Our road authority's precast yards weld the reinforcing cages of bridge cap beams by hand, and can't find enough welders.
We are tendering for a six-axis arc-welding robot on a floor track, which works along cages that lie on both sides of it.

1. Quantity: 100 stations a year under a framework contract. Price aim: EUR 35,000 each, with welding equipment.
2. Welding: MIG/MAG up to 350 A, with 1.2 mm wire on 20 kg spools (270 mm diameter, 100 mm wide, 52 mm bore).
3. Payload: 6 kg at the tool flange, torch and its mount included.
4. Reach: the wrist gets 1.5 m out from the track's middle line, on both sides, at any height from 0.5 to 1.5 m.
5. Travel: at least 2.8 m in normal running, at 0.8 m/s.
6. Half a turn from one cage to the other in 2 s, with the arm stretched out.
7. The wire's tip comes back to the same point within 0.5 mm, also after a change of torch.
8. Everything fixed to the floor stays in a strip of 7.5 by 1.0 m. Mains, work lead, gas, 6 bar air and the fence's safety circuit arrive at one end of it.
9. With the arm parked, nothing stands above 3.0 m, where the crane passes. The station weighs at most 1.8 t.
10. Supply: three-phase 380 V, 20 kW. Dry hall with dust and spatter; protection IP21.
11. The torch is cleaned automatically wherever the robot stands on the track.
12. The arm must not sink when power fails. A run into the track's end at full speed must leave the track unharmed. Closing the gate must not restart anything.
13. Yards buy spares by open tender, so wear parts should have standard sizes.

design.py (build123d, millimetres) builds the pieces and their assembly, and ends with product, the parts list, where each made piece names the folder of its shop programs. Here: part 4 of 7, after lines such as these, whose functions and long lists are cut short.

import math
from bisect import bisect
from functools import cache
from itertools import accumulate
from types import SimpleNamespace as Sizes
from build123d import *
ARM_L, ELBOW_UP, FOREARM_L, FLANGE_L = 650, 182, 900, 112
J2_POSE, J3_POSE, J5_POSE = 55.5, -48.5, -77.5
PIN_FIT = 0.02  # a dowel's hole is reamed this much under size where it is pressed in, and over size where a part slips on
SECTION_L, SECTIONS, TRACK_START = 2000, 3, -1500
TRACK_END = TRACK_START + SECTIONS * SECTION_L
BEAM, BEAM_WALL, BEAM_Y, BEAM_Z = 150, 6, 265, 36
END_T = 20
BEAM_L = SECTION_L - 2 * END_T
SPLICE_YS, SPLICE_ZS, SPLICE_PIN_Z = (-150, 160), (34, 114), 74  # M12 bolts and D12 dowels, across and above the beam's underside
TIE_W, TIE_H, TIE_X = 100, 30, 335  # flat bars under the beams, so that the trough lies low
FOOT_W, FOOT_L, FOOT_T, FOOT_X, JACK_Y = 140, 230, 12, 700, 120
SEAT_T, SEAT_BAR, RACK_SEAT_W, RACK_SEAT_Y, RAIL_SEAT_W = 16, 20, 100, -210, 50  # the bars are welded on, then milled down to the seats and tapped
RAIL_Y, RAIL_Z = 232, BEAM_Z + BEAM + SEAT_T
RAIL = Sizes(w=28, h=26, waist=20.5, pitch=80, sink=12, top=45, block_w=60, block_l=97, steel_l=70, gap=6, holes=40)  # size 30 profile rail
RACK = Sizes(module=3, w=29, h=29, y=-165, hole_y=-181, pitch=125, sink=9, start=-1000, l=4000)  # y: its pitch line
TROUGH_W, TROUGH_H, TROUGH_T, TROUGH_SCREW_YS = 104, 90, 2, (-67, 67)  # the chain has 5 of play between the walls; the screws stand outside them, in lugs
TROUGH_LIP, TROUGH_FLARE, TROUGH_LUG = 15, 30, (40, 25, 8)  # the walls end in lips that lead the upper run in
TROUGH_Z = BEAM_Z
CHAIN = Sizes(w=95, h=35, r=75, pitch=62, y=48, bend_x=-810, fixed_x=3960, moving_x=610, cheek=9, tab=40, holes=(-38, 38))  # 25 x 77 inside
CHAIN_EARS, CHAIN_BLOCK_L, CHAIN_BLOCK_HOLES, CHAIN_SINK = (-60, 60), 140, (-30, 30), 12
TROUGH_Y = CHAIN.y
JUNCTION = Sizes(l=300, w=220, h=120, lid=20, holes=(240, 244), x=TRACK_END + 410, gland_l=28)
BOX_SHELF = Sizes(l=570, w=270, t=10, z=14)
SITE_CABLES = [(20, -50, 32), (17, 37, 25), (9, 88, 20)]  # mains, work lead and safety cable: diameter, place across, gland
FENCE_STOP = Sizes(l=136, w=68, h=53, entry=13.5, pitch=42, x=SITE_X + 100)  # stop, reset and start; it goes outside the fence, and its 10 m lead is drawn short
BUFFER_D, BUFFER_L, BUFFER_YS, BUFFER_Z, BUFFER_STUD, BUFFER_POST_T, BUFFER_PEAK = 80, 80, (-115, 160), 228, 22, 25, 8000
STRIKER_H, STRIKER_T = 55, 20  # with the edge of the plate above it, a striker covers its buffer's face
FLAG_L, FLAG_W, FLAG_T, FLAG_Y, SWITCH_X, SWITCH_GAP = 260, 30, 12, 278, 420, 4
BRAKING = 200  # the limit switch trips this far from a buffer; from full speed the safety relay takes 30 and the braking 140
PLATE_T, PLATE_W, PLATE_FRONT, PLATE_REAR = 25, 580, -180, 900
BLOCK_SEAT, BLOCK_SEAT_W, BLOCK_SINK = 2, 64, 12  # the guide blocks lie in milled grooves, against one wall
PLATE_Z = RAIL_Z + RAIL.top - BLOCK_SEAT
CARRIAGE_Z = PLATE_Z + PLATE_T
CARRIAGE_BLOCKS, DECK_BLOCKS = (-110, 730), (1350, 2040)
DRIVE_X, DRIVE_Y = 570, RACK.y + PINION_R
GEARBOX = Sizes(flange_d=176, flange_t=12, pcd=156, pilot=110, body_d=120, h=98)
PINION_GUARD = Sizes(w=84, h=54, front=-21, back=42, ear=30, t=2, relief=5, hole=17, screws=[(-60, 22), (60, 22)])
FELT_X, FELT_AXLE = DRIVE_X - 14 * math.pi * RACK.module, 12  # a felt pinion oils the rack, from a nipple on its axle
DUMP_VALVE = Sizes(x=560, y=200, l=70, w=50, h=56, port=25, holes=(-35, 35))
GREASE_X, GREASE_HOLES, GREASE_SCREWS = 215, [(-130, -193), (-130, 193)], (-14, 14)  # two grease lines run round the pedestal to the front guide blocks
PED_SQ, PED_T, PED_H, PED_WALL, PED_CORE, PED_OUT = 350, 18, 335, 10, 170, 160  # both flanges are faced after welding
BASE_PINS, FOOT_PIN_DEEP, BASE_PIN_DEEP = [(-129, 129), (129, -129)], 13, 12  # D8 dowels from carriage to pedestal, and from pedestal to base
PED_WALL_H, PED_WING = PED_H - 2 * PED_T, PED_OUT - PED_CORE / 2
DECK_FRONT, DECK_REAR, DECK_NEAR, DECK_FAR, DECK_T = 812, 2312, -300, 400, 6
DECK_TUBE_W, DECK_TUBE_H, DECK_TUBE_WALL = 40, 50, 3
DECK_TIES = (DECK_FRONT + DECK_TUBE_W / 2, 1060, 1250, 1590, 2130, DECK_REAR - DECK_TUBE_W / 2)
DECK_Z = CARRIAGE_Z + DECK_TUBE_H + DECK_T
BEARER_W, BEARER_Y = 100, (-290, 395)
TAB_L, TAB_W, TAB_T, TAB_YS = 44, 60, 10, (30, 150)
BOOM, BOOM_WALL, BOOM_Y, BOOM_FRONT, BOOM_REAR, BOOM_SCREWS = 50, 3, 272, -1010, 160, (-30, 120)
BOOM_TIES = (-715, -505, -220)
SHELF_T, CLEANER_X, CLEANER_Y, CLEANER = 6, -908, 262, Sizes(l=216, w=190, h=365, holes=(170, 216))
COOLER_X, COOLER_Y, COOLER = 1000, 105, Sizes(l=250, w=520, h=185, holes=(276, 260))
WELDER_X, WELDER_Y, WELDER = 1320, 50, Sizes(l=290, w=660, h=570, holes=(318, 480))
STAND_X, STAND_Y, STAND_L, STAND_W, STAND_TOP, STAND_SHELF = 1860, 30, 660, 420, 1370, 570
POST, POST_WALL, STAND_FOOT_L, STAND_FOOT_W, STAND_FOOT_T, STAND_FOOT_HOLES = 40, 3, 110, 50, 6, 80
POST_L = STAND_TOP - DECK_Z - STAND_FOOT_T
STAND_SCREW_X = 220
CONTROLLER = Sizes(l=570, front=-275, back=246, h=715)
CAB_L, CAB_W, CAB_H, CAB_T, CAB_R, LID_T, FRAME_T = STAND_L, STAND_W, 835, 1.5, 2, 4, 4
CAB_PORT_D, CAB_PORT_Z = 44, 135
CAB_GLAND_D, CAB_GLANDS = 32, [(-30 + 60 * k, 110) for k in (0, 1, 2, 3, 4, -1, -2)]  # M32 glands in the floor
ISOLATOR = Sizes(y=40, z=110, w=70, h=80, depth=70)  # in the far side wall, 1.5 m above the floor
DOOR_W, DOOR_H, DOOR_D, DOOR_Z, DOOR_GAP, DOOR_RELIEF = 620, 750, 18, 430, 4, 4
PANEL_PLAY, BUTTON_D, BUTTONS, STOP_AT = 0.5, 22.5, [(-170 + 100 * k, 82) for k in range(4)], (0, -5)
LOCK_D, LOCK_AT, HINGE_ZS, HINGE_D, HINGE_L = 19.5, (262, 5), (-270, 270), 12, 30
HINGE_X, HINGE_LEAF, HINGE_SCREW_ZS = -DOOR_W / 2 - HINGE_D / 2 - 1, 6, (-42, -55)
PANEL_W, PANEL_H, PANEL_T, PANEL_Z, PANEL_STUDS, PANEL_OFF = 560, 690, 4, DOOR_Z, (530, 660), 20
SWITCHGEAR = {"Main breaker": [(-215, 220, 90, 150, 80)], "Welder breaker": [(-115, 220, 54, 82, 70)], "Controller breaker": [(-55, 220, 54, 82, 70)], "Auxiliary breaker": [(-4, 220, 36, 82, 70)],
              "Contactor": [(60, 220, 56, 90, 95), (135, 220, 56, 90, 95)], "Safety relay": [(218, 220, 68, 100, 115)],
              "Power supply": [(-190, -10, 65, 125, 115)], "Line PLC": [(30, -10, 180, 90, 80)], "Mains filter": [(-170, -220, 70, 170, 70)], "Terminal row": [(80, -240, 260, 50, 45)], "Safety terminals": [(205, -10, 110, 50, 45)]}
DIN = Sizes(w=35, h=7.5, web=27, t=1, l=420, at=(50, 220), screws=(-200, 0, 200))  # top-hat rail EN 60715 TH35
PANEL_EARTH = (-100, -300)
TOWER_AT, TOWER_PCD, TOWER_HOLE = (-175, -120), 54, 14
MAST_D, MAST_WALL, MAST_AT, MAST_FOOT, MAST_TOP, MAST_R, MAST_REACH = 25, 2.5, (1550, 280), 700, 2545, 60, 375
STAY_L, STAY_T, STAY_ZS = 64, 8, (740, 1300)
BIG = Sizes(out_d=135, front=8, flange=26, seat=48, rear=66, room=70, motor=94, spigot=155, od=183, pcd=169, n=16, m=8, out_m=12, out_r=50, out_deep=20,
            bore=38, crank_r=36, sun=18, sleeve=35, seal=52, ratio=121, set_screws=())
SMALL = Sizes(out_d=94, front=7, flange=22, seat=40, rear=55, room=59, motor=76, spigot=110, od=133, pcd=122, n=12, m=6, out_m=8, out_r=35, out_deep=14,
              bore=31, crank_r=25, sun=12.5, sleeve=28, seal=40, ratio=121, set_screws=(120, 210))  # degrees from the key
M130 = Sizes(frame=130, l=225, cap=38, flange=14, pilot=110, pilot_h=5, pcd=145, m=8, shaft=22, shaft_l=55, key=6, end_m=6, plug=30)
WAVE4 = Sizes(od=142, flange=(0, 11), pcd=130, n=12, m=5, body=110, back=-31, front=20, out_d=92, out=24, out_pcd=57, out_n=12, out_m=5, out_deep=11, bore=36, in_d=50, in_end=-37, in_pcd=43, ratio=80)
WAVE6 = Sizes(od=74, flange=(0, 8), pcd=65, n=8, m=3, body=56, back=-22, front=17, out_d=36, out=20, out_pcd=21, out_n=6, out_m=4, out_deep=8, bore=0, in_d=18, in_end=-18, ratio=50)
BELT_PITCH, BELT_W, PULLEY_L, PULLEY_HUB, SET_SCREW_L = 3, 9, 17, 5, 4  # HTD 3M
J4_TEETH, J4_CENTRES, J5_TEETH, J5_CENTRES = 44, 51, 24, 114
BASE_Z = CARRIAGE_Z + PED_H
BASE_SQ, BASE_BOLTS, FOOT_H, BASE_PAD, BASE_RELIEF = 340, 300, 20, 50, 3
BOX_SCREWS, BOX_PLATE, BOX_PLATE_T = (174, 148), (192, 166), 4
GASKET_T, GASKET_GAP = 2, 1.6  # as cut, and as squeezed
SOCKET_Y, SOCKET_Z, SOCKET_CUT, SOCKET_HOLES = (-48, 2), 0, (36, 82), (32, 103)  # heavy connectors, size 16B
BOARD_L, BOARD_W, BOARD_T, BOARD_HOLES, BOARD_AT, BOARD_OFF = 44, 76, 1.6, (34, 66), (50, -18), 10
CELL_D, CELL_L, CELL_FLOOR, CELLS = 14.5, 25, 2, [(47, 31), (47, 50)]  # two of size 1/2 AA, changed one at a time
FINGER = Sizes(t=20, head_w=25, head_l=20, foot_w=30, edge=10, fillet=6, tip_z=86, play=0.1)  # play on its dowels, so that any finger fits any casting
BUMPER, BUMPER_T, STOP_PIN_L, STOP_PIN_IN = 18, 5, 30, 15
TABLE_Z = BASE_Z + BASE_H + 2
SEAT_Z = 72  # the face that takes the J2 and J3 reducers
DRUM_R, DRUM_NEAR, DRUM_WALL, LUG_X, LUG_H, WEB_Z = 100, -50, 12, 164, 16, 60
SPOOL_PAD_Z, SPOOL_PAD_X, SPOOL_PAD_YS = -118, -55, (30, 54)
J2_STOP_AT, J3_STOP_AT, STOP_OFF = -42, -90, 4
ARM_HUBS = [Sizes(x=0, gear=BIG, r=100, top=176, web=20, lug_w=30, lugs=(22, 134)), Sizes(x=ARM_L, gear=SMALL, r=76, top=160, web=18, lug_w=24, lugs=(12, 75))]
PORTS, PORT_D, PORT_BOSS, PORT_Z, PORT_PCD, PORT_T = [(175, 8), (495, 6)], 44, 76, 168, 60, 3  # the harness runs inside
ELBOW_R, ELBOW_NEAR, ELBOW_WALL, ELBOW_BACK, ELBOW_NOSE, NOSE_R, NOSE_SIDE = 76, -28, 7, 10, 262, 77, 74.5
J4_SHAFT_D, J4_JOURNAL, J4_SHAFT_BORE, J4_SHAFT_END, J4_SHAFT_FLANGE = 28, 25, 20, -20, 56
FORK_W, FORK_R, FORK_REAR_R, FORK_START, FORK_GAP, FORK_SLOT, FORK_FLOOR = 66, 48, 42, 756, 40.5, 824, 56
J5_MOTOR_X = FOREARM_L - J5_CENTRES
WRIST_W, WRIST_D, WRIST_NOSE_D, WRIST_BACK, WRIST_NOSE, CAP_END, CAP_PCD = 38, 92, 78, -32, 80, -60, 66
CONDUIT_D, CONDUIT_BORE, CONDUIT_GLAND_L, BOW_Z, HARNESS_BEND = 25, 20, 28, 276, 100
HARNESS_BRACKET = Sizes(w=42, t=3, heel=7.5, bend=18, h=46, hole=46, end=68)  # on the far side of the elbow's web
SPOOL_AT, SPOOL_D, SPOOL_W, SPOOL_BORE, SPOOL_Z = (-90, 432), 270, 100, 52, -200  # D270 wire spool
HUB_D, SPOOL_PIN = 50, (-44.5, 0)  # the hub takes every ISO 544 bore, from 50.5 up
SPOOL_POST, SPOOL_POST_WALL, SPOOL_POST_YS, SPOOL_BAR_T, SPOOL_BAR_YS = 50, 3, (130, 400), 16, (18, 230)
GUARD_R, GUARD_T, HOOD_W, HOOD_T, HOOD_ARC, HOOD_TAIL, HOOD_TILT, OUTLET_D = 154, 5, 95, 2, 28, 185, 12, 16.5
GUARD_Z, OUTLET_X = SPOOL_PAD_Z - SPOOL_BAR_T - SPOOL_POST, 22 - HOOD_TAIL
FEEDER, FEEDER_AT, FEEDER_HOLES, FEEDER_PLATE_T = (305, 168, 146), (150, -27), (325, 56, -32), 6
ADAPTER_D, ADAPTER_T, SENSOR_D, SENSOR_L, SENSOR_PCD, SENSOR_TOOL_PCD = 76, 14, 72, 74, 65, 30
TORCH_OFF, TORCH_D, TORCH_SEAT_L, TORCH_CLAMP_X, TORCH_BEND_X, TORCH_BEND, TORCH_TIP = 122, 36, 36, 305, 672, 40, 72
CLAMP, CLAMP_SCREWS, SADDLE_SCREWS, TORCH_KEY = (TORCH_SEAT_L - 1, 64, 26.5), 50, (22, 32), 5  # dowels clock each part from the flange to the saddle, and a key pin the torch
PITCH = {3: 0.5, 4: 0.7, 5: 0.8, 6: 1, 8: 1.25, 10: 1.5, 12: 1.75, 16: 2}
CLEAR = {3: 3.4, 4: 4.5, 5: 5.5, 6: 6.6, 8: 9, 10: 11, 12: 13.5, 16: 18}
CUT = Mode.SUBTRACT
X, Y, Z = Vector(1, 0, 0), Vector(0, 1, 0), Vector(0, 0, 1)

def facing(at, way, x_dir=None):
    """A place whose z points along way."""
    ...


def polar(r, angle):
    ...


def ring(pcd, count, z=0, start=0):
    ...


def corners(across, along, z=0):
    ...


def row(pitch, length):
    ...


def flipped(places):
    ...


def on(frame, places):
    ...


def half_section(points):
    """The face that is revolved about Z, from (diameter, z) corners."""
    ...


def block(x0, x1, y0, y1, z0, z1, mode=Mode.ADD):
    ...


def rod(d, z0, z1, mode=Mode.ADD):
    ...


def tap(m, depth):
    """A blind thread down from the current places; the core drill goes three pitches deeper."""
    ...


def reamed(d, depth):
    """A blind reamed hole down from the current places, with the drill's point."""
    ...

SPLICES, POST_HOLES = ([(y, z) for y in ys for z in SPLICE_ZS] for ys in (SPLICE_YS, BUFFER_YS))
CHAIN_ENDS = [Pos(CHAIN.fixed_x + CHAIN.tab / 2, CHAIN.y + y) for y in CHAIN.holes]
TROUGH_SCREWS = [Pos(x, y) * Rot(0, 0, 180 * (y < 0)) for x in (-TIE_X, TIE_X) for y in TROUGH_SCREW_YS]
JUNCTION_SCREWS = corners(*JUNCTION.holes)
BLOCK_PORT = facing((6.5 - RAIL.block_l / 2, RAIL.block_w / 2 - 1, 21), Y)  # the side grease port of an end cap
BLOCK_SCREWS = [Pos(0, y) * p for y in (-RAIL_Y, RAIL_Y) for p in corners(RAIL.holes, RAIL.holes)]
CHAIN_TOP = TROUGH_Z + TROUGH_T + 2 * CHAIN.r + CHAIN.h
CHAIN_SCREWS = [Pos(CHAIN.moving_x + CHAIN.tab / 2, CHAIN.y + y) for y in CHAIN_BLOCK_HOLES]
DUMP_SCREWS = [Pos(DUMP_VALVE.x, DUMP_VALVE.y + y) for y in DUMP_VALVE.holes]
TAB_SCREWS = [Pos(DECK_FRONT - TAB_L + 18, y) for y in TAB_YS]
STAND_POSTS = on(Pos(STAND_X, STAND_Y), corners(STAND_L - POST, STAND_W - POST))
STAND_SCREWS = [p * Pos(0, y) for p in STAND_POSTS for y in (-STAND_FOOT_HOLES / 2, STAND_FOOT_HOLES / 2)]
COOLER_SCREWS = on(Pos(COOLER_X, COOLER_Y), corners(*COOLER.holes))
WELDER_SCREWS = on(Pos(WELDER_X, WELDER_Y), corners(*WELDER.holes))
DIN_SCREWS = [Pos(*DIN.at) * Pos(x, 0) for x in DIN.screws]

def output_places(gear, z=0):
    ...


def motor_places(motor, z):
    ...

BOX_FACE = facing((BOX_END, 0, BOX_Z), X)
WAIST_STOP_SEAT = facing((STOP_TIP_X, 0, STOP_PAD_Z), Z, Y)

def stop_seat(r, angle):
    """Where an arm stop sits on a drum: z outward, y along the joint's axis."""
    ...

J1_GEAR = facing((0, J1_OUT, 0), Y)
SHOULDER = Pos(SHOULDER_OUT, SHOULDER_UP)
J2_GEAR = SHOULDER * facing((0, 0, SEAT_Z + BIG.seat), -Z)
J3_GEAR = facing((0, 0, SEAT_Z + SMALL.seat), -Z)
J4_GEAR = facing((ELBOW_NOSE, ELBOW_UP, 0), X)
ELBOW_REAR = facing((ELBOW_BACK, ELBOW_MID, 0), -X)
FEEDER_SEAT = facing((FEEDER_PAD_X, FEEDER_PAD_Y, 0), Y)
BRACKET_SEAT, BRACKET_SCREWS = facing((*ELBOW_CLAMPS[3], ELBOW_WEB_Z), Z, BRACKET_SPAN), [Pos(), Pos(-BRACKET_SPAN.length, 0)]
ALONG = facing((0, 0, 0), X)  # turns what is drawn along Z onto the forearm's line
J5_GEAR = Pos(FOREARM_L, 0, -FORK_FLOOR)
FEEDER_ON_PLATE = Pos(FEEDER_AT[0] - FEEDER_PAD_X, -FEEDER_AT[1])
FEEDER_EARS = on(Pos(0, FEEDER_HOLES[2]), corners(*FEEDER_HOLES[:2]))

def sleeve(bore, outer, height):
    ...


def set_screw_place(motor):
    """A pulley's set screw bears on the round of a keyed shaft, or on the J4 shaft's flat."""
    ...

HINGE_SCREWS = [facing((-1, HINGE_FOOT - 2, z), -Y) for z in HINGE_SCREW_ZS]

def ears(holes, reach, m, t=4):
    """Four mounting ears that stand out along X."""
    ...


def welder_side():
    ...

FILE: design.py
def make_welder():
    w, l = WELDER.w / 2, WELDER.l / 2
    with BuildPart() as welder:
        with BuildSketch(Plane.YZ):
            Polygon(*welder_side(), align=None)
        extrude(amount=l - 8, both=True)
        for y in (-WELDER.holes[1] / 2, WELDER.holes[1] / 2):
            block(8 - l, l - 8, y - 30, y + 30, 0, 30)
        ears(WELDER.holes, 24, 6)
        for k in range(6):
            block(48 - l, l - 48, -w - 5, -w + 22, 135 + 32 * k, 151 + 32 * k, CUT)  # air grille
        with Locations(*[(s * (l - 8), -190, 150 + 20 * k) for s in (-1, 1) for k in range(9)]):
            Box(8, 110, 8, mode=CUT)  # side vents
        with Locations(*[facing((x, -w + 6, 75), -Y) for x in (-50, 50)]):
            rod(36, -4, 14)  # output sockets
        with Locations(*[(-l + 55, y, WELDER.h + 22) for y in (-170, 270)]):
            Torus(17, 5, rotation=(0, 90, 0))  # lifting eyes
            rod(18, -24, -16)
    return welder.part


def make_welder_rail():
    """The moulded guard along one upper edge, and down the sloping front."""
    w, h = WELDER.w / 2, WELDER.h
    with BuildPart() as rail:
        with BuildSketch(Plane.YZ) as side:
            Polygon((w + 4, h - 58), (w - 42, h + 6), (-w + 64, h + 6), (-w - 6, 325), (-w + 52, 325), (-w + 108, h - 58), align=None)
            fillet(side.vertices(), 12)
        extrude(amount=4, both=True)
        with Locations(*[facing((s * 4, y, h - 38), s * X) for s in (-1, 1) for y in (-230, 30, 290)]):
            rod(14, -2.5, 0, CUT)
            rod(9, -2.5, -0.5)  # sunk screw heads
    return rail.part


def make_welder_bumper():
    with BuildPart() as bumper:
        with BuildSketch(Plane.YZ):
            RectangleRounded(66, 98, 10)
        extrude(amount=4, both=True)
    return bumper.part


def make_welder_panel():
    with BuildPart() as panel:
        block(-95, 95, -75, 75, 0, 4)
        with Locations((-50, -35), (50, -35)):
            rod(28, 4, 18)
    return panel.part


def make_cooler_tank():
    c = COOLER
    with BuildPart() as tank:
        with BuildSketch():
            RectangleRounded(c.l - 8, c.w - 8, 30)
        extrude(amount=c.h - 8)
        with BuildSketch(Plane.XY.offset(c.h - 8)):
            RectangleRounded(c.l, c.w, 12)
        extrude(amount=8)
        ears(c.holes, 22, 6)
        block(-c.l / 2, c.l / 2, 45, c.w / 2, c.h, c.h + 255)  # radiator housing, open toward the pump
        block(2 - c.l / 2, c.l / 2 - 2, 45, 130, c.h + 2, c.h + 253, CUT)
        block(-c.l / 2 - 1, -c.l / 2, 105, 230, c.h + 135, c.h + 245)  # rating plate
        with Locations(facing((10, 130, c.h + 135), -Y)):
            rod(90, 0, 75)  # fan motor
    return tank.part

def make_cooler_pump():
    with BuildPart() as pump:
        with Locations(facing((0, 0, 62), X)):
            add(Solid.revolve(half_section([(0, -125), (90, -125), (108, -112), (108, -70), (102, -70), (102, 40), (70, 48), (70, 60), (110, 60), (110, 105), (0, 105)]), 360, Axis.Z))
            with Locations(*[Rot(0, 0, 45 * k) * Pos(27, 0, -125) for k in range(8)]):
                Box(26, 11, 6, mode=CUT)  # fan grille
            with PolarLocations(51, 24):
                block(-2, 5, -1.5, 1.5, -66, 36)  # cooling ribs
        block(-60, 30, -45, 45, 0, 20)
        block(-55, 20, -100, -45, 22, 88)  # terminal box
        block(-57, 22, -105, -100, 20, 90)  # its lid
        block(-42, 7, -105.5, -105, 34, 76)  # rating plate
        with Locations(*on(facing((-17.5, -105, 55), -Y), corners(63, 54))):
            rod(7, 0, 2)  # lid screws
        with Locations((82, 0, 0)):
            rod(26, 100, 175)
    return pump.part


CLEANER_TOP_SCREWS = corners(CLEANER.l - 24, CLEANER.w - 24, CLEANER.h - 3)
VALVE = Pos(CLEANER.l / 2, 45 - CLEANER.w / 2)
VALVE_SCREWS = [facing((0, y, 125), X) for y in (-14, 14)]
CLEANER_TAPS = CLEANER_TOP_SCREWS + on(VALVE, VALVE_SCREWS)


def make_cleaner():
    c = CLEANER
    with BuildPart() as case:
        block(-c.l / 2, c.l / 2, -c.w / 2, c.w / 2, 0, c.h - 3)
        fillet(case.edges().filter_by(Axis.Z), 5)
        with Locations(Rot(0, 0, 90)):
            ears(c.holes[::-1], 15, 6)
        with Locations(*[facing((x, -c.w / 2, z), -Y) for x in (14 - c.l / 2, c.l / 2 - 14) for z in (16, c.h / 2, c.h - 18)]):
            rod(8, 0, 2.5)  # cover screws
        rod(40, c.h - 60, c.h, CUT)
        with Locations(*CLEANER_TAPS):
            tap(4, 9)
    return case.part


def make_cleaner_top():
    c = CLEANER
    with BuildPart() as top:
        with BuildSketch():
            RectangleRounded(c.l, c.w, 5)
        extrude(amount=3)
        rod(74, 3, 13)  # the nozzle goes in here
        Hole(15)
        with Locations(*on(Pos(0, 0, 6 - c.h), CLEANER_TOP_SCREWS)):
            Hole(CLEAR[4] / 2)
    return top.part


def make_cleaner_valve():
    with BuildPart() as valve:
        block(0, 36, -22, 22, 100, 150)
        with Locations((22, 0)):
            rod(34, 150, 215)
            rod(30, 20, 100)
        with Locations(*VALVE_SCREWS):
            rod(CLEAR[4], 0, 40, CUT)
            rod(8, 13, 40, CUT)
    return valve.part


def make_balancer():
    """It hangs by an eye bolt; z = 0 is the underside of the mast's arm."""
    with BuildPart() as balancer:
        rod(6, -20, MAST_D + 9)
        rod(14, -8, 0)
        with BuildSketch(Plane.YZ) as side:
            with Locations((0, -92)):
                Circle(72)
            Polygon((-60, -130), (-14, -215), (14, -215), (60, -130), align=None)
            Polygon((-22, -30), (22, -30), (10, -12), (-10, -12), align=None)
        extrude(amount=26, both=True)
        with Locations(facing((0, 0, -92), X)):
            rod(104, -36, 36)
        with Locations((0, 0, -232)):
            Sphere(14)
        rod(6, -230, -210)
    return balancer.part


def make_spool_spindle():
    with BuildPart() as spindle:
        revolve(half_section([(0, 0), (50, 0), (50, 6), (25, 6), (25, SPOOL_W + 24), (40, SPOOL_W + 24), (40, SPOOL_W + 36), (0, SPOOL_W + 36)]), Axis.Z)
        with Locations(facing((0, 0, 0), -Z)):
            tap(16, 24)
    return spindle.part


SPOOL_OFF = GUARD_Z - GUARD_T - SPOOL_Z  # from the guard to the spool


def make_spool_hub():
    with BuildPart() as hub:
        revolve(half_section([(25.1, 6), (100, 6), (100, SPOOL_OFF), (HUB_D, SPOOL_OFF), (HUB_D, SPOOL_W + 15), (HUB_D - 9, SPOOL_W + 23.9), (25.1, SPOOL_W + 23.9)]), Axis.Z)
        with Locations(SPOOL_PIN):
            rod(9, SPOOL_OFF, SPOOL_OFF + 12)  # driving pin
    return hub.part


def make_spool_nut():
    with BuildPart() as nut:
        with BuildSketch():
            Circle(40)
            with PolarLocations(44, 8):
                Circle(9, mode=CUT)
            Circle(HUB_D / 2, mode=CUT)
        extrude(amount=18)
    return nut.part


def make_spool():
    w = SPOOL_W
    with BuildPart() as spool:
        revolve(half_section([(SPOOL_BORE, 0), (SPOOL_D, 0), (SPOOL_D, 3), (150, 3), (150, w - 4), (SPOOL_D, w - 4), (SPOOL_D, w), (140, w), (136, w - 10), (SPOOL_BORE, w - 10)]), Axis.Z)
        with Locations(SPOOL_PIN):
            rod(10.5, 0, w, CUT)
    return spool.part


def make_wire_coil():
    return sleeve(150, SPOOL_D - 10, SPOOL_W - 7)


def make_outlet_nut():
    """Its flared mouth leads the wire in, clear of the hood."""
    thread = OUTLET_D - PANEL_PLAY
    with BuildPart() as funnel:
        revolve(half_section([(thread, 0), (42, 0), (42, 15), (38, 17), (28, 16), (14, 13), (6, 10), (6, 9), (thread, 9)]), Axis.Z)
    return funnel.part


def make_wire_outlet():
    """The wire is live back to the coil, so outlet, nut, conduit, spool and hub are all of plastic."""
    with BuildPart() as outlet:
        revolve(half_section([(6, -10), (OUTLET_D - PANEL_PLAY, -10), (OUTLET_D - PANEL_PLAY, 0), (26, 0), (26, 14), (20, 14), (20, 40), (14, 48), (6, 48)]), Axis.Z)
    return outlet.part


FEEDER_SPLIT, FEEDER_FOOT = FEEDER[2] / 2 - 70, 8  # where the cover begins; the insulating feet
FEEDER_HINGES = [Pos(x, FEEDER_SPLIT, FEEDER_FOOT + FEEDER[1]) for x in (-100, 100)]


def make_feeder():
    l, h, w = FEEDER
    with BuildPart() as feeder:
        block(-l / 2, l / 2, -w / 2, FEEDER_SPLIT, FEEDER_FOOT + 3, FEEDER_FOOT + h)
        fillet(feeder.edges().filter_by(Axis.X).group_by(Axis.Z)[-1].sort_by(Axis.Y)[0], 45)
        block(-l / 2, l / 2, -w / 2, w / 2, FEEDER_FOOT, FEEDER_FOOT + 3)
        with Locations(*FEEDER_EARS):
            block(-14, 14, -11, 11, 0, FEEDER_FOOT + 2)
            Hole(CLEAR[6] / 2)
        with Locations(facing((l / 2, w / 2 - 34, 80), X)):
            rod(44, 0, 45)  # Euro torch socket
            rod(54, 20, 42)
        block(l / 2 - 3, l / 2, FEEDER_SPLIT, w / 2 - 6, FEEDER_FOOT, 112)
        with Locations(*FEEDER_HINGES):
            block(-15, 15, -8, 12, -12, -4)
            with Locations((0, 6, -4)):
                rod(4, -8, 0, CUT)
    return feeder.part


def make_feeder_cover():
    l, h, w = FEEDER
    with BuildPart() as cover:
        block(-l / 2, l / 2, FEEDER_SPLIT, w / 2, FEEDER_FOOT + 3, FEEDER_FOOT + h)
        chamfer(cover.edges().filter_by(Axis.X).group_by(Axis.Z)[-1].sort_by(Axis.Y)[-1], 14)
        block(3 - l / 2, l / 2 - 3, FEEDER_SPLIT, w / 2 - 3, FEEDER_FOOT, FEEDER_FOOT + h - 14, CUT)
        block(l / 2 - 3, l / 2, FEEDER_SPLIT, w / 2 - 6, FEEDER_FOOT, 112, CUT)
        block(-10, 10, w / 2 - 3, w / 2, 28, 68, CUT)
        with Locations(*FEEDER_HINGES):
            block(-15, 15, 0, 12, -14, -4, CUT)
            with Locations((0, 6)):
                rod(CLEAR[4], -4, 0, CUT)
    return cover.part


def make_feeder_latch():
    with BuildPart() as latch:
        block(-12, 12, FEEDER[2] / 2 - 5, FEEDER[2] / 2 - 3, 26, 70)
        block(-10, 10, FEEDER[2] / 2 - 3, FEEDER[2] / 2, 28, 68)
        block(-12, 12, FEEDER[2] / 2, FEEDER[2] / 2 + 3, 26, 70)
        block(-7, 7, FEEDER[2] / 2 + 1, FEEDER[2] / 2 + 3, 32, 52, CUT)
    return latch.part


def make_crash_sensor():
    with BuildPart() as sensor:
        revolve(half_section([(0, 0), (ADAPTER_D, 0), (ADAPTER_D, 6), (SENSOR_D - 16, 6), (SENSOR_D - 16, 13), (SENSOR_D, 16), (SENSOR_D, SENSOR_L - 28), (44, SENSOR_L - 28), (44, SENSOR_L), (0, SENSOR_L)]), Axis.Z)
        with Locations(*ring(SENSOR_PCD, 4, 0, 45)):
            rod(CLEAR[4], 0, 6, CUT)
            rod(8.5, 6, SENSOR_L, CUT)
        with Locations(*ring(SENSOR_TOOL_PCD, 4, SENSOR_L, 45)):
            tap(5, 12)
        with Locations(*ring(SENSOR_PCD, 2)):
            rod(4 + PIN_FIT, 0, 6, CUT)
        with Locations(*ring(SENSOR_TOOL_PCD, 2, SENSOR_L)):
            reamed(4 + PIN_FIT, 10)
    return sensor.part


def make_sensor_boot():
    with BuildPart() as boot:
        revolve(half_section([(44, 0), (SENSOR_D - 2, 0), (SENSOR_D - 2, 16), (54, 22), (44, 22)]), Axis.Z)
        with Locations(*ring(SENSOR_PCD, 4, 0, 45)):
            rod(8.5, 0, 25, CUT)
    return boot.part


TORCH_TOP, TORCH_GRIP = 178, 272  # along the J6 axis: where the cable comes in, and where its sleeve ends
TORCH_END = Vector(TORCH_OFF, 0, TORCH_BEND_X) + Vector(-polar(TORCH_TIP, TORCH_BEND)[1], 0, polar(TORCH_TIP, TORCH_BEND)[0])


def make_torch():
    with BuildPart() as torch:
        with Locations((TORCH_OFF, 0)):
            add(Solid.revolve(half_section([(0, TORCH_GRIP), (42, TORCH_GRIP), (42, TORCH_CLAMP_X - TORCH_SEAT_L / 2), (TORCH_D, TORCH_CLAMP_X - TORCH_SEAT_L / 2), (TORCH_D, TORCH_CLAMP_X + TORCH_SEAT_L / 2), (42, TORCH_CLAMP_X + TORCH_SEAT_L / 2),
                                            (42, 330), (TORCH_D, 332), (TORCH_D, 358), (42, 358), (42, 364), (26, 366), (0, 366)]), 360, Axis.Z))
            with Locations(facing((-TORCH_D / 2, 0, TORCH_CLAMP_X), -X)):
                reamed(TORCH_KEY + PIN_FIT, 4.5)
        with BuildLine(Plane.XZ) as path:
            FilletPolyline((TORCH_OFF, 360), (TORCH_OFF, TORCH_BEND_X), (TORCH_END.X, TORCH_END.Z), radius=40)
        with BuildSketch(Plane.XY.offset(360)):
            with Locations((TORCH_OFF, 0)):
                Circle(10)
        sweep(path=path.line)
        with Locations(facing(TORCH_END, TORCH_END - Vector(TORCH_OFF, 0, TORCH_BEND_X), Y)):
            add(Solid.revolve(half_section([(0, -50), (25, -50), (25, -14), (21, 2), (15, 2), (15, -12), (6, -12), (6, 1), (1.2, 1), (1.2, 14), (0, 14)]), 360, Axis.Z))  # gas nozzle, contact tip and wire
    return torch.part


def make_torch_sleeve():
    with BuildPart() as grip:
        revolve(half_section([(0, TORCH_TOP), (36, TORCH_TOP), (36, TORCH_TOP + 12), (46, TORCH_TOP + 18), (46, TORCH_GRIP - 4), (42, TORCH_GRIP), (0, TORCH_GRIP)]), Axis.Z)
    return grip.part


# ---- Where the links and the large units stand
BASE = Pos(0, 0, BASE_Z)
TURRET = facing((0, 0, TABLE_Z), Y, -X)
ARM = TURRET * SHOULDER * Rot(0, 0, 90 + J2_POSE)
ELBOW = ARM * Pos(ARM_L, 0) * Rot(0, 0, J3_POSE - 90)
FOREARM = ELBOW * Pos(0, ELBOW_UP)
BEND = FOREARM * Pos(FOREARM_L, 0) * Rot(0, 0, J5_POSE)
WRIST = BEND * ALONG
G1, G2, G3, G4, G5, G6 = TURRET * J1_GEAR, TURRET * J2_GEAR, ELBOW * J3_GEAR, ELBOW * J4_GEAR, FOREARM * J5_GEAR, WRIST * Pos(0, 0, WRIST_NOSE)
G2_OUT, G3_OUT = (ARM * facing((hub.x, 0, SEAT_Z + hub.gear.seat), -Z) for hub in ARM_HUBS)
GEARBOX_AT = Pos(DRIVE_X, DRIVE_Y, CARRIAGE_Z)
MOTOR0 = GEARBOX_AT * Pos(0, 0, GEARBOX.h)
MOTOR1, MOTOR2, MOTOR3 = G1 * Pos(0, 0, BIG.motor) * Rot(0, 0, 90), G2 * Pos(0, 0, BIG.motor), G3 * Pos(0, 0, SMALL.motor) * Rot(0, 0, 90)
MOTOR4 = ELBOW * facing((ELBOW_BACK, ELBOW_UP + J4_CENTRES, 0), X)
MOTOR5 = FOREARM * Pos(J5_MOTOR_X, 0, -FORK_FLOOR) * Rot(0, 0, 90)
MOTOR6 = G6 * Pos(0, 0, WAVE6.back) * Rot(0, 180, 0)
J4_PULLEYS = [ELBOW * facing((-1, y, 0), -X, way) for y, way in ((ELBOW_UP, -Y), (ELBOW_UP + J4_CENTRES, Y))]
J5_PULLEYS = [FOREARM * facing((x, 0, -FORK_FLOOR - 9), -Z, way) for x, way in ((FOREARM_L, X), (J5_MOTOR_X, Y))]
BELT_Z = (PULLEY_HUB + PULLEY_L) / 2
BOX_INSIDE = BASE * BOX_FACE * Pos(0, 0, GASKET_GAP)
BOARD = BOX_INSIDE * Pos(*BOARD_AT) * Rot(180, 0, 0)
J4_PLATE_AT, J5_PLATE_AT = ELBOW * ELBOW_REAR, FOREARM * facing((J5_MOTOR_X, 0, -FORK_FLOOR), -Z)
FORK_COVERS = [FOREARM * facing((0, 0, way * FORK_W), way * Z) for way in (-1, 1)]
PORT_COVERS = [ARM * Pos(*port, PORT_Z) for port in PORTS]
J2_STOP, J3_STOP = TURRET * SHOULDER * stop_seat(DRUM_R, J2_STOP_AT), ELBOW * stop_seat(ELBOW_R, J3_STOP_AT)
FEEDER_PLATE = ELBOW * FEEDER_SEAT
BRACKET_AT = ELBOW * BRACKET_SEAT
BRACKET_GLAND = BRACKET_AT * Pos(HARNESS_BRACKET.hole, 0, HARNESS_BRACKET.h)
FEEDER_ON = FEEDER_PLATE * FEEDER_ON_PLATE * Pos(0, 0, FEEDER_PLATE_T)
SPINDLE = TURRET * facing((*SPOOL_AT, GUARD_Z - GUARD_T), -Z)
HOODS = [TURRET * Pos(*SPOOL_AT, GUARD_Z - GUARD_T - HOOD_W / 2) * turn for turn in (Rot(0, 0, HOOD_TILT), Rot(180, 0, 0))]
OUTLET = HOODS[0] * facing((OUTLET_X, GUARD_R, 0), Y)
SADDLE = WRIST * facing((TORCH_OFF, 0, TORCH_CLAMP_X), X, Z)
CABINET = Pos(STAND_X, STAND_Y, STAND_TOP)
DOOR = CABINET * facing((0, -CAB_W / 2 - DOOR_GAP - DOOR_D, DOOR_Z), -Y)
HINGES = [DOOR * facing((HINGE_X, z, -HINGE_D / 2), Y) for z in HINGE_ZS]
PANEL = CABINET * facing((0, CAB_W / 2 - CAB_T - PANEL_OFF, PANEL_Z), -Y)
TOWER = CABINET * Pos(*TOWER_AT, CAB_H)
ISOLATOR_AT, PANEL_LUG = CABINET * facing((CAB_L / 2 - CAB_T, ISOLATOR.y, ISOLATOR.z + LID_T), X), PANEL * Pos(*PANEL_EARTH, PANEL_T - 1)
CONTROLLER_AT, WELDER_AT, COOLER_AT = Pos(STAND_X, 0, STAND_SHELF), Pos(WELDER_X, WELDER_Y, DECK_Z), Pos(COOLER_X, COOLER_Y, DECK_Z)
CLEANER_AT = Pos(CLEANER_X, CLEANER_Y, CARRIAGE_Z + BOOM + SHELF_T)
BALANCER = Pos(MAST_AT[0] - MAST_REACH + 22, MAST_AT[1], MAST_TOP - MAST_D / 2)
MIDDLES = [TRACK_START + SECTION_L * (k + 0.5) for k in range(SECTIONS)]
FOOT_PLATES = [Pos(x + dx, s * BEAM_Y, BEAM_Z - FOOT_T) * Rot(0, 0, 90 - 90 * s) for x in MIDDLES for s in (-1, 1) for dx in (-FOOT_X, FOOT_X)]
SPLICE_BOLTS = [facing((TRACK_START + k * SECTION_L - END_T, y, BEAM_Z + z), -X) for k in range(1, SECTIONS) for y, z in SPLICES]
POST_BOLTS = [facing((x, y, BEAM_Z + z), -X) for x in (TRACK_START - BUFFER_POST_T, TRACK_END - END_T) for y, z in POST_HOLES]
STRIKER_REAR = DECK_BLOCKS[1] + BEARER_W / 2  # the deck's tail passes over the rear buffers
TRAVEL = (TRACK_START + BUFFER_L - PLATE_FRONT, TRACK_END - BUFFER_L - STRIKER_REAR)
PED_MID, DECK_MID = CARRIAGE_Z + PED_H / 2, CARRIAGE_Z + DECK_TUBE_H / 2
STAND_RAILS = [Pos(STAND_X, STAND_Y + s * (STAND_W - POST) / 2, z - POST / 2) for z in (STAND_SHELF, STAND_TOP) for s in (-1, 1)]
GUARD_AT = Pos(DRIVE_X, DRIVE_Y, PLATE_Z)
TRACK_BOX, FENCE_STATION = Pos(JUNCTION.x, CHAIN.y, BOX_SHELF.z + BOX_SHELF.t), Pos(FENCE_STOP.x, CHAIN.y + SITE_CABLES[2][1])
GUIDE_BLOCKS = [Pos(x, s * RAIL_Y, RAIL_Z) * Rot(0, 0, 90 - 90 * s) for s in (-1, 1) for x in CARRIAGE_BLOCKS + DECK_BLOCKS]  # their grease ports look outward
FELT_AT, DUMP_AT = Pos(FELT_X, DRIVE_Y, PLATE_Z), Pos(DUMP_VALVE.x, DUMP_VALVE.y, CARRIAGE_Z)
EARTHS = {"Earth": [CABINET * Pos(-150, 60, LID_T), facing((DECK_BLOCKS[1], BEARER_Y[1], PLATE_Z + PLATE_T / 2), Y, -X)], "Door earth": [DOOR * facing((-200, -40, -CAB_T), -Z, -Y)], "Track earth": [facing((TRACK_END, BEAM_Y, BEAM_Z + BEAM / 2), X, -Z)],
          "Base earth": [BOX_INSIDE * facing((sum(SOCKET_Y) / 2, 52, 0), -Z, -Y), BOX_INSIDE * facing((*BOARD_AT, BOX_PLATE_T), Z, -Y)], "Turret earth": [TURRET * facing((SPOOL_PAD_X - SPOOL_POST / 2, 100, SPOOL_PAD_Z - SPOOL_BAR_T / 2), -X, -Y)]}
LINER_BEARING = G4 * Pos(0, 0, WAVE4.out)
CELL_HOLDERS = flipped([BOX_INSIDE * Pos(*at) for at in CELLS])
WAIST_STOP_AT = BASE * WAIST_STOP_SEAT
BUMPERS = [facing((s * FINGER.head_w / 2, -BUMPER / 2, FINGER.t / 2), s * X) for s in (-1, 1)]


# ---- Materials, finishes and bought units
STEEL, TOUGH_STEEL, ALUMINIUM, CASTING = "mild steel S235", "structural steel S355", "aluminium 6061-T6", "aluminium A356"
WHITE, BLACK, DARK, GREY, TRACK_GREY, SLATE = "#e9e7da paint", "#18181b paint", "#1d2638 paint", "#565e6c paint", "#55565a paint", "#2b3040 paint"
CABINET_GREY, ORANGE, NAVY, RED, TEAL = "#7c888c paint", "#d8601a paint", "#1b2448 paint", "#c8302f plastic", "#1f6f78 plastic"
GUIDE = "profile rail and carriage 30, standard, 6000 long in matched lengths, 38.7 kN"
RACK_SET = "rack set, module 3, hardened: rack 29 x 29 x 4000 in matched lengths, pinion of 20 teeth, and a felt pinion on its axle M10 with nipple"
PLANETARY = "planetary gearbox 120, 10 to 1, 120 N m, with keyed input"
SERVO_130, SERVO_80 = "AC servo motor 130, 220 V 2 kW, 6.4 N m, brake 24 V, absolute encoder", "AC servo motor 80, 220 V 750 W, 2.4 N m, brake 24 V, absolute encoder"
SERVO_60, SERVO_40 = "AC servo motor 60, 220 V 400 W, 1.27 N m, brake 24 V, absolute encoder, flange tapped M5", "AC servo motor 40, 220 V 100 W, 0.32 N m, brake 24 V, absolute encoder"
BIG_REDUCER, SMALL_REDUCER = "two-stage cycloidal reducer 60, 121 to 1, 600 N m, with main bearings", "two-stage cycloidal reducer 25, 121 to 1, 245 N m, with main bearings"
WAVE4_NAME = "strain wave reducer, sealed hollow unit 32, 80 to 1, 118 N m, with crossed roller bearing for 580 N m of tilt"
WAVE5_NAME = "strain wave reducer, sealed flat unit 17, 80 to 1, 22 N m, with crossed roller bearing"
WAVE6_NAME = "strain wave reducer, sealed gearhead 14, 50 to 1, 7 N m, with crossed roller bearing"
POWER_SOURCE, WATER_COOLER = "MIG/MAG welding power source 350 A, 3 x 380 V", "torch water cooler 20 l, 220 V 370 W"
WIRE_FEEDER, TORCH = "robot wire feeder, four rolls, 24 V 110 W", "water-cooled robot torch 350 A, long 40 degree neck"
CRASH_SENSOR, TORCH_CLEANER = "torch crash sensor, 24 V, NC contact", "torch cleaning station, 24 V, 6 bar"
SPOOL_HUB, WIRE = "insulating spool hub 50 with lead-in cone and drag brake", "welding wire 1.2 mm, 20 kg on a D270 spool"
ROBOT_CONTROLLER, SIGNAL_TOWER = "robot controller cabinet, seven servo axes, 3 x 380 V 6 kVA, with its own 220 V control feed and safety inputs", "LED signal tower 50, three lamps, 24 V 3 W"
TOUCH_PANEL, DOOR_HINGE, DOOR_LOCK = "touch panel 10 inch, 24 V 7 W", "lift-off hinge 12 x 70, the socket to weld on and the pin to screw on", "quarter-turn cam lock 19 with detent, its wing knob locked by a key"
JUNCTION_BOX = "junction box 300 x 220 x 120, IP65, with twelve glands and two partitions: five terminals 10 mm2, an insulated stud M10, twelve terminals 1.5 mm2"
CONTROL_STATION = "control station 136 x 68 with two glands: emergency stop with a 40 mm head, 2 NC; reset button and start button, 1 NO each"


def made(material, finish, folder=None):
    return {"folder": folder, "material": material, "finish": finish}


def bought(name, finish, grams, material="steel", threads=()):
    return {"bought": name, "finish": finish, "material": material, "grams": grams, **({"threads": list(threads)} if threads else {})}


def point(frame, *at):
    return [round(v, 3) for v in (frame * Pos(*at) if at else frame).position]


def way(frame, direction=Z):
    return [round(v, 6) for v in (frame * Pos(direction)).position - frame.position]


def threads(m, depth, places, pitch=None):
    return [{"male": False, "d": m, "pitch": pitch or PITCH[m], "from": point(p), "to": point(p, 0, 0, -depth)} for p in places]


def stud(m, start, end, pitch=None):
    return [{"male": True, "d": m, "pitch": pitch or PITCH[m], "from": [0, 0, start], "to": [0, 0, end]}]


def screw(m, length):
    return {"bought": f"ISO4762 M{m}x{length}"}


def dowel(d, length):
    return {"bought": f"ISO2338 {d}x{length}"}


def lock_nut(m):
    return {"bought": f"ISO7040 M{m}"}


def nuts_on(screws, grip):
    """Where the nuts of through bolts sit."""
    return flipped([place * Pos(0, 0, -grip) for place in screws])


def p_clip(clip, grams):
    return bought(f"P-clip cable clamp {clip.d} mm, band {clip.w} wide, rubber-lined steel, M{clip.m}", "zinc steel", grams)


def panel_nut(m, height, pitch=1):
    return bought(f"panel nut M{m} x {pitch}", "nickel", 6, "brass", threads(m, height, [Pos(0, 0, height)], pitch))


def shaft_end(motor):
    return threads(motor.end_m, 16, flipped([Pos(0, 0, -motor.shaft_l)]))


def carrier(name, gear, grams):
    return bought(name, "bright steel", grams, "alloy steel", threads(gear.out_m, gear.out_deep, flipped(output_places(gear))))


def wave_output(name, unit, grams):
    return bought(name, "bright steel", grams, "bearing steel", threads(unit.out_m, unit.out_deep, ring(unit.out_pcd, unit.out_n, unit.out)))


def seal(bore, outer, height):
    return bought(f"rotary shaft seal {bore} x {outer} x {height}, NBR", "black rubber", round(outer / 4), "rubber NBR")


def pulley(teeth, motor=None):
    return bought(f"timing pulley HTD 3M, {teeth} teeth, 9 mm belt, bore {motor.shaft if motor else J4_JOURNAL} with {'keyway' if motor else 'flat'}, one set screw", "aluminium", teeth - 8, "aluminium 6061", threads(3, SET_SCREW_L, [set_screw_place(motor)]))


def belt(teeth, centres):
    return {**bought(f"timing belt HTD 3M, 9 wide, endless, {2 * centres + teeth * BELT_PITCH} long", "black rubber", 6, "rubber"), "flexible": True}


def gear_places(name):
    return [PANEL * Pos(x, y, PANEL_T) for x, y, *_ in SWITCHGEAR[name]]


DRAG_CHAIN = {**bought("harnessed drag chain 25 x 77, R75, with end brackets, shelves and strain relief; chain-rated leads: five single mains cores 10 mm2, three work leads 25 mm2, safety cable 12 x 0.5 mm2; gas and air hoses",
                       "#4a4a4c plastic", 17600, "PA6"),
              "flexible": True}  # its links are stiff, and it bends at their pins
EARTH_STUD = bought("earthing weld stud M6 x 12 with a wide flange, steel 4.8, copper plated", "copper", 3, STEEL, stud(6, 2, 12))
EARTH_LUG = bought("tinned crimp lug 10 mm2 for an M6 stud", "tin", 3.6, "copper")
GREASE_PLUG = bought("grease port plug M6, hexagon socket, with sealing coat", "zinc steel", 1, threads=stud(6, 0, -6))
CONDUIT_GLAND = bought("conduit fitting M25 x 1.5, straight, for corrugated conduit 25", "black plastic", 16, "PA6", stud(CONDUIT_D, 0, -11, 1.5))
GREASE_NIPPLE = bought("grease nipple DIN 71412 A, M6", "zinc steel", 2.5, threads=stud(6, 0, -5))
STOP_PINS = {d: bought(f"hardened dowel pin {d} m6 x {STOP_PIN_L}, steel, ISO 8734", "ground steel", grams, "hardened steel, 60 HRC") for d, grams in ((10, 18.5), (12, 26.5))}

# ---- The places of all copies, body by body
BODIES = {
    "track": {
        "Beam": [Pos(x, s * BEAM_Y, BEAM_Z + BEAM / 2) for x in MIDDLES for s in (-1, 1)],
        "End plate": [facing((x + dx, 0, BEAM_Z), X) for x in MIDDLES for dx in (-SECTION_L / 2, BEAM_L / 2)],
        "Track tie": [Pos(x + dx, 0, BEAM_Z - TIE_H / 2) * Rot(0, 0, 90) for x in MIDDLES for dx in (-TIE_X, TIE_X)],
        "Foot plate": FOOT_PLATES,
        "Rail seat": [Pos(x, RAIL_Y, RAIL_Z - SEAT_T) for x in MIDDLES],
        "Rack seat": [Pos(x, RACK_SEAT_Y, RAIL_Z - SEAT_T) for x in MIDDLES],
        "Levelling foot": [p * Pos(-FOOT_W / 4, JACK_Y, FOOT_T - BEAM_Z) for p in FOOT_PLATES],
        "Jack nut": [p * Pos(-FOOT_W / 4, JACK_Y, FOOT_T) for p in FOOT_PLATES],
        "Floor anchor": [p * Pos(FOOT_W / 4, JACK_Y, FOOT_T - BEAM_Z) for p in FOOT_PLATES],
        "Anchor nut": [p * seat for p in FOOT_PLATES for seat in (Pos(FOOT_W / 4, JACK_Y, FOOT_T), facing((FOOT_W / 4, JACK_Y, 0), -Z))],
        "Splice pin": [facing((TRACK_START + k * SECTION_L - END_T, y, BEAM_Z + SPLICE_PIN_Z), X) for k in range(1, SECTIONS) for y in SPLICE_YS],
        "Splice bolt": SPLICE_BOLTS,
        "Splice nut": nuts_on(SPLICE_BOLTS, 2 * END_T),
        "Buffer post": [facing((x, y, BEAM_Z), X) for x in (TRACK_START - BUFFER_POST_T, TRACK_END) for y in BUFFER_YS],
        "Post bolt": POST_BOLTS,
        "Post nut": nuts_on(POST_BOLTS, END_T + BUFFER_POST_T),
        "Buffer": [facing((x, y, BUFFER_Z), way) for x, way in ((TRACK_START, X), (TRACK_END, -X)) for y in BUFFER_YS],
        "Limit flag": [Pos(SWITCH_X + x, FLAG_Y, BEAM_Z + BEAM) for x in (TRAVEL[0] + BRAKING - FLAG_L / 2, TRAVEL[1] - BRAKING + FLAG_L / 2)],
        "Box shelf": [Pos(TRACK_END, CHAIN.y, BOX_SHELF.z)],
        "Trough": [Pos(x, TROUGH_Y, TROUGH_Z) for x in MIDDLES],
        "Trough lug": [Pos(x, TROUGH_Y, TROUGH_Z) * p for x in MIDDLES for p in TROUGH_SCREWS],
        "Trough screw": [Pos(x, TROUGH_Y, TROUGH_Z + TROUGH_LUG[2]) * p for x in MIDDLES for p in TROUGH_SCREWS],
        "Rail": [Pos((TRACK_START + TRACK_END) / 2, s * RAIL_Y, RAIL_Z) for s in (-1, 1)],
        "Rail screw": [Pos((TRACK_START + TRACK_END) / 2 + x, s * RAIL_Y, RAIL_Z + RAIL.h - RAIL.sink) for s in (-1, 1) for x in row(RAIL.pitch, SECTIONS * SECTION_L)],
        "Rack": [Pos(RACK.start, RACK.y, RAIL_Z)],
        "Rack screw": [Pos(RACK.start + RACK.l / 2 + x, RACK.hole_y, RAIL_Z + RACK.h - RACK.sink) for x in row(RACK.pitch, RACK.l)],
        "Drag chain": [Pos(CHAIN.bend_x, CHAIN.y, CHAIN_TOP - CHAIN.h / 2 - CHAIN.r)],
        "Chain anchor screw": on(Pos(0, 0, TROUGH_Z + TROUGH_T + 4), CHAIN_ENDS),
        "Track junction box": [TRACK_BOX],
        "Junction box lid": [TRACK_BOX * Pos(0, 0, JUNCTION.h - JUNCTION.lid)],
        "Track box screw": on(TRACK_BOX * Pos(0, 0, 4), JUNCTION_SCREWS),
        "Trough nut": flipped(on(Pos(0, 0, TROUGH_Z), CHAIN_ENDS)),
        "Track earth stud": EARTHS["Track earth"],
        "Track earth lug": EARTHS["Track earth"],
        "Track earth nut": [p * Pos(0, 0, 3) for p in EARTHS["Track earth"]],
        "Fence stop button": [FENCE_STATION],
        "Reset button": [FENCE_STATION * Pos(0, 0, FENCE_STOP.h)],
        "Start button": [FENCE_STATION * Pos(FENCE_STOP.pitch, 0, FENCE_STOP.h)],
    },
    "carriage": {
        "Guide block": GUIDE_BLOCKS,
        "Block nipple": [p * BLOCK_PORT for p in GUIDE_BLOCKS],
        "Carriage plate": [Pos(0, 0, PLATE_Z)],
        "Buffer striker": [Pos(x, y, PLATE_Z) for x in (PLATE_FRONT + STRIKER_T / 2, STRIKER_REAR - STRIKER_T / 2) for y in BUFFER_YS],

        "Block screw": [Pos(x, 0, CARRIAGE_Z - BLOCK_SINK) * p for x in CARRIAGE_BLOCKS for p in BLOCK_SCREWS],
        "Chain block": [Pos(CHAIN.moving_x + CHAIN.tab / 2, CHAIN.y, CHAIN_TOP)],
        "Chain screw": on(Pos(0, 0, CARRIAGE_Z - CHAIN_SINK), CHAIN_SCREWS),
        "Chain ear screw": flipped([Pos(CHAIN.moving_x + CHAIN.tab / 2, CHAIN.y + y, CHAIN_TOP - 4) for y in CHAIN_EARS]),
        "Grease block": [Pos(GREASE_X, 0, CARRIAGE_Z)],
        "Grease block screw": [Pos(GREASE_X, y, CARRIAGE_Z + 20) for y in GREASE_SCREWS],
        "Felt axle": [FELT_AT],
        "Dump valve": [DUMP_AT],
        "Dump valve screw": on(Pos(0, 0, CARRIAGE_Z + 4), DUMP_SCREWS),
        "Limit switch": [Pos(SWITCH_X, FLAG_Y, PLATE_Z)],
        "Switch screw": flipped([Pos(SWITCH_X + x, FLAG_Y, PLATE_Z - 8) for x in (-20, 20)]),
        "Gearbox": [GEARBOX_AT],
        "Gearbox screw": on(GEARBOX_AT, ring(GEARBOX.pcd, 4, GEARBOX.flange_t)),
        "Pinion guard": [GUARD_AT],
        "Guard screw": flipped([GUARD_AT * Pos(*at, -PINION_GUARD.t) for at in PINION_GUARD.screws]),
        "Track motor": [MOTOR0],
        "Track motor screw": on(MOTOR0, motor_places(M130, M130.flange)),
        "Pedestal foot": [Pos(0, 0, CARRIAGE_Z)],
        "Pedestal side": [facing((0, s * (PED_CORE / 2 - PED_WALL), PED_MID), s * Y) for s in (-1, 1)],
        "Pedestal front": [facing((s * (PED_OUT - PED_WALL), 0, PED_MID), s * X) for s in (-1, 1)],
        "Pedestal gusset": [facing((s * (PED_CORE / 2 - PED_WALL), t * (PED_OUT - PED_WING / 2), PED_MID), s * X) for s in (-1, 1) for t in (-1, 1)],
        "Pedestal rib": [Pos(0, s * (PED_OUT - PED_WING / 2), PED_MID - PED_WALL) for s in (-1, 1)],
        "Pedestal top": [Pos(0, 0, BASE_Z - PED_T)],
        "Pedestal pin": [Pos(*at, CARRIAGE_Z - 12) for at in BASE_PINS],
        "Pedestal screw": corners(BASE_BOLTS, BASE_BOLTS, CARRIAGE_Z + PED_T),
        "Deck side": [Pos((DECK_FRONT + DECK_REAR) / 2, y, DECK_MID) for y in (DECK_NEAR + DECK_TUBE_W / 2, DECK_FAR - DECK_TUBE_W / 2)],
        "Deck tie": [Pos(x, (DECK_NEAR + DECK_FAR) / 2, DECK_MID) * Rot(0, 0, 90) for x in DECK_TIES],
        "Deck bearer": [Pos(x, 0, PLATE_Z) for x in DECK_BLOCKS],
        "Deck tab": on(Pos(0, 0, CARRIAGE_Z), TAB_SCREWS),
        "Deck plate": [Pos(0, 0, DECK_Z - DECK_T)],
        "Bearer screw": [Pos(x, 0, CARRIAGE_Z - BLOCK_SINK) * p for x in DECK_BLOCKS for p in BLOCK_SCREWS],
        "Tab screw": on(Pos(0, 0, CARRIAGE_Z + TAB_T), TAB_SCREWS),
        "Cooler tank": [COOLER_AT],
        "Cooler pump": [COOLER_AT * Pos(0, -125, COOLER.h)],
        "Cooler screw": on(Pos(0, 0, DECK_Z + 4), COOLER_SCREWS),
        "Welder": [WELDER_AT],
        "Welder rail": [WELDER_AT * Pos(s * (WELDER.l / 2 - 4), 0) for s in (-1, 1)],
        "Welder bumper": [WELDER_AT * Pos(s * (WELDER.l / 2 - 4), 42 - WELDER.w / 2, 125) for s in (-1, 1)],
        "Welder panel": [WELDER_AT * facing((0, 35 - WELDER.w / 2, 450), (0, -24, 7))],
        "Welder screw": on(Pos(0, 0, DECK_Z + 4), WELDER_SCREWS),
        "Outrigger": [Pos((BOOM_FRONT + BOOM_REAR) / 2, BOOM_Y, CARRIAGE_Z + BOOM / 2)],
        "Outrigger screw": [Pos(x, BOOM_Y, CARRIAGE_Z + BOOM_WALL) for x in BOOM_SCREWS],
        "Cable tie": [Pos(x, BOOM_Y, CARRIAGE_Z + BOOM / 2) for x in BOOM_TIES],
        "Cleaner shelf": [CLEANER_AT * Pos(0, 0, -SHELF_T)],
        "Cleaner": [CLEANER_AT],
        "Cleaner top": [CLEANER_AT * Pos(0, 0, CLEANER.h - 3)],
        "Cleaner valve": [CLEANER_AT * VALVE],
        "Cleaner top screw": on(CLEANER_AT * Pos(0, 0, 3), CLEANER_TOP_SCREWS),
        "Valve screw": on(CLEANER_AT * VALVE * Pos(13, 0), VALVE_SCREWS),
        "Cleaner screw": on(CLEANER_AT, corners(*CLEANER.holes, 4)),
        "Stand foot": on(Pos(0, 0, DECK_Z), STAND_POSTS),
        "Stand post": [Pos(0, 0, STAND_TOP - POST_L / 2) * p * Rot(0, 90, 0) for p in STAND_POSTS],
        "Stand rail": STAND_RAILS,
        "Stand tie": [Pos(STAND_X + s * (STAND_L - POST) / 2, STAND_Y, z - POST / 2) * Rot(0, 0, -90 * s) for z in (STAND_SHELF, STAND_TOP) for s in (-1, 1)],
        "Mast stay": [Pos(*MAST_AT, z) for z in STAY_ZS],
        "Mast": [Pos(*MAST_AT, MAST_FOOT)],
        "Stand screw": on(Pos(0, 0, DECK_Z + STAND_FOOT_T), STAND_SCREWS),
        "Mast plug": [facing((MAST_AT[0] - MAST_REACH, MAST_AT[1], MAST_TOP), X), Pos(*MAST_AT, MAST_FOOT)],
        "Balancer": [BALANCER],
        "Balancer nut": [BALANCER * Pos(0, 0, MAST_D)],
        "Controller": [CONTROLLER_AT],
        "Controller door": [CONTROLLER_AT],
        "Controller handle": [CONTROLLER_AT],
        "Main switch": [CONTROLLER_AT * facing((36 - CONTROLLER.l / 2, CONTROLLER.front, 580), -Y)],
        "Controller screw": flipped([p * Pos(x, 0, POST / 2 - POST_WALL) for p in STAND_RAILS[:2] for x in (-STAND_SCREW_X, STAND_SCREW_X)]),
        "Cabinet floor": [CABINET],
        "Cabinet shell": [CABINET * Pos(0, 0, LID_T)],
        "Cabinet frame": [CABINET * facing((0, FRAME_T - CAB_W / 2, LID_T), -Y)],
        "Cabinet roof": [CABINET * Pos(0, 0, CAB_H - LID_T)],
        "Cabinet screw": flipped([p * Pos(x, 0, POST / 2 - POST_WALL) for p in STAND_RAILS[2:] for x in (-STAND_SCREW_X, STAND_SCREW_X)]),
        "Cabinet nut": on(CABINET, corners(2 * STAND_SCREW_X, STAND_W - POST, LID_T)),
        "Floor gland": [CABINET * Pos(*at, LID_T) for at in CAB_GLANDS],
        "Gland nut": flipped([CABINET * Pos(*at) for at in CAB_GLANDS]),
        "Earth stud": EARTHS["Earth"],
        "Earth lug": EARTHS["Earth"],
        "Earth nut": [p * Pos(0, 0, 3) for p in EARTHS["Earth"]],
        "Door seal": [DOOR * Pos(0, 0, -DOOR_D - DOOR_GAP)],
        "Side grommet": [CABINET * facing((CAB_T - CAB_L / 2, 0, CAB_PORT_Z + LID_T), -X)],
        "Isolator": [ISOLATOR_AT],
        "Isolator handle": [ISOLATOR_AT * Pos(0, 0, CAB_T)],
        "Hinge pin": HINGES,
        "Hinge screw": [hinge * p for hinge in HINGES for p in HINGE_SCREWS],
        "Panel spacer": on(PANEL, corners(*PANEL_STUDS, -PANEL_OFF)),
        "Panel screw": flipped(on(PANEL, corners(*PANEL_STUDS, -PANEL_OFF - CAB_T))),
        "Mounting panel": [PANEL],
        "Panel nut": on(PANEL, corners(*PANEL_STUDS, PANEL_T)),
        "Panel earth lug": [PANEL_LUG],
        "Panel earth screw": [PANEL_LUG * Pos(0, 0, 3)],
        "DIN rail": [PANEL * Pos(*DIN.at, PANEL_T)],
        "DIN rail screw": on(PANEL * Pos(0, 0, PANEL_T + DIN.t), DIN_SCREWS),
        "Main breaker": gear_places("Main breaker"),
        "Welder breaker": gear_places("Welder breaker"),
        "Controller breaker": gear_places("Controller breaker"),
        "Auxiliary breaker": gear_places("Auxiliary breaker"),
        "Contactor": gear_places("Contactor"),
        "Safety relay": gear_places("Safety relay"),
        "Power supply": gear_places("Power supply"),
        "Line PLC": gear_places("Line PLC"),
        "Mains filter": gear_places("Mains filter"),
        "Terminal row": gear_places("Terminal row"),
        "Safety terminals": gear_places("Safety terminals"),
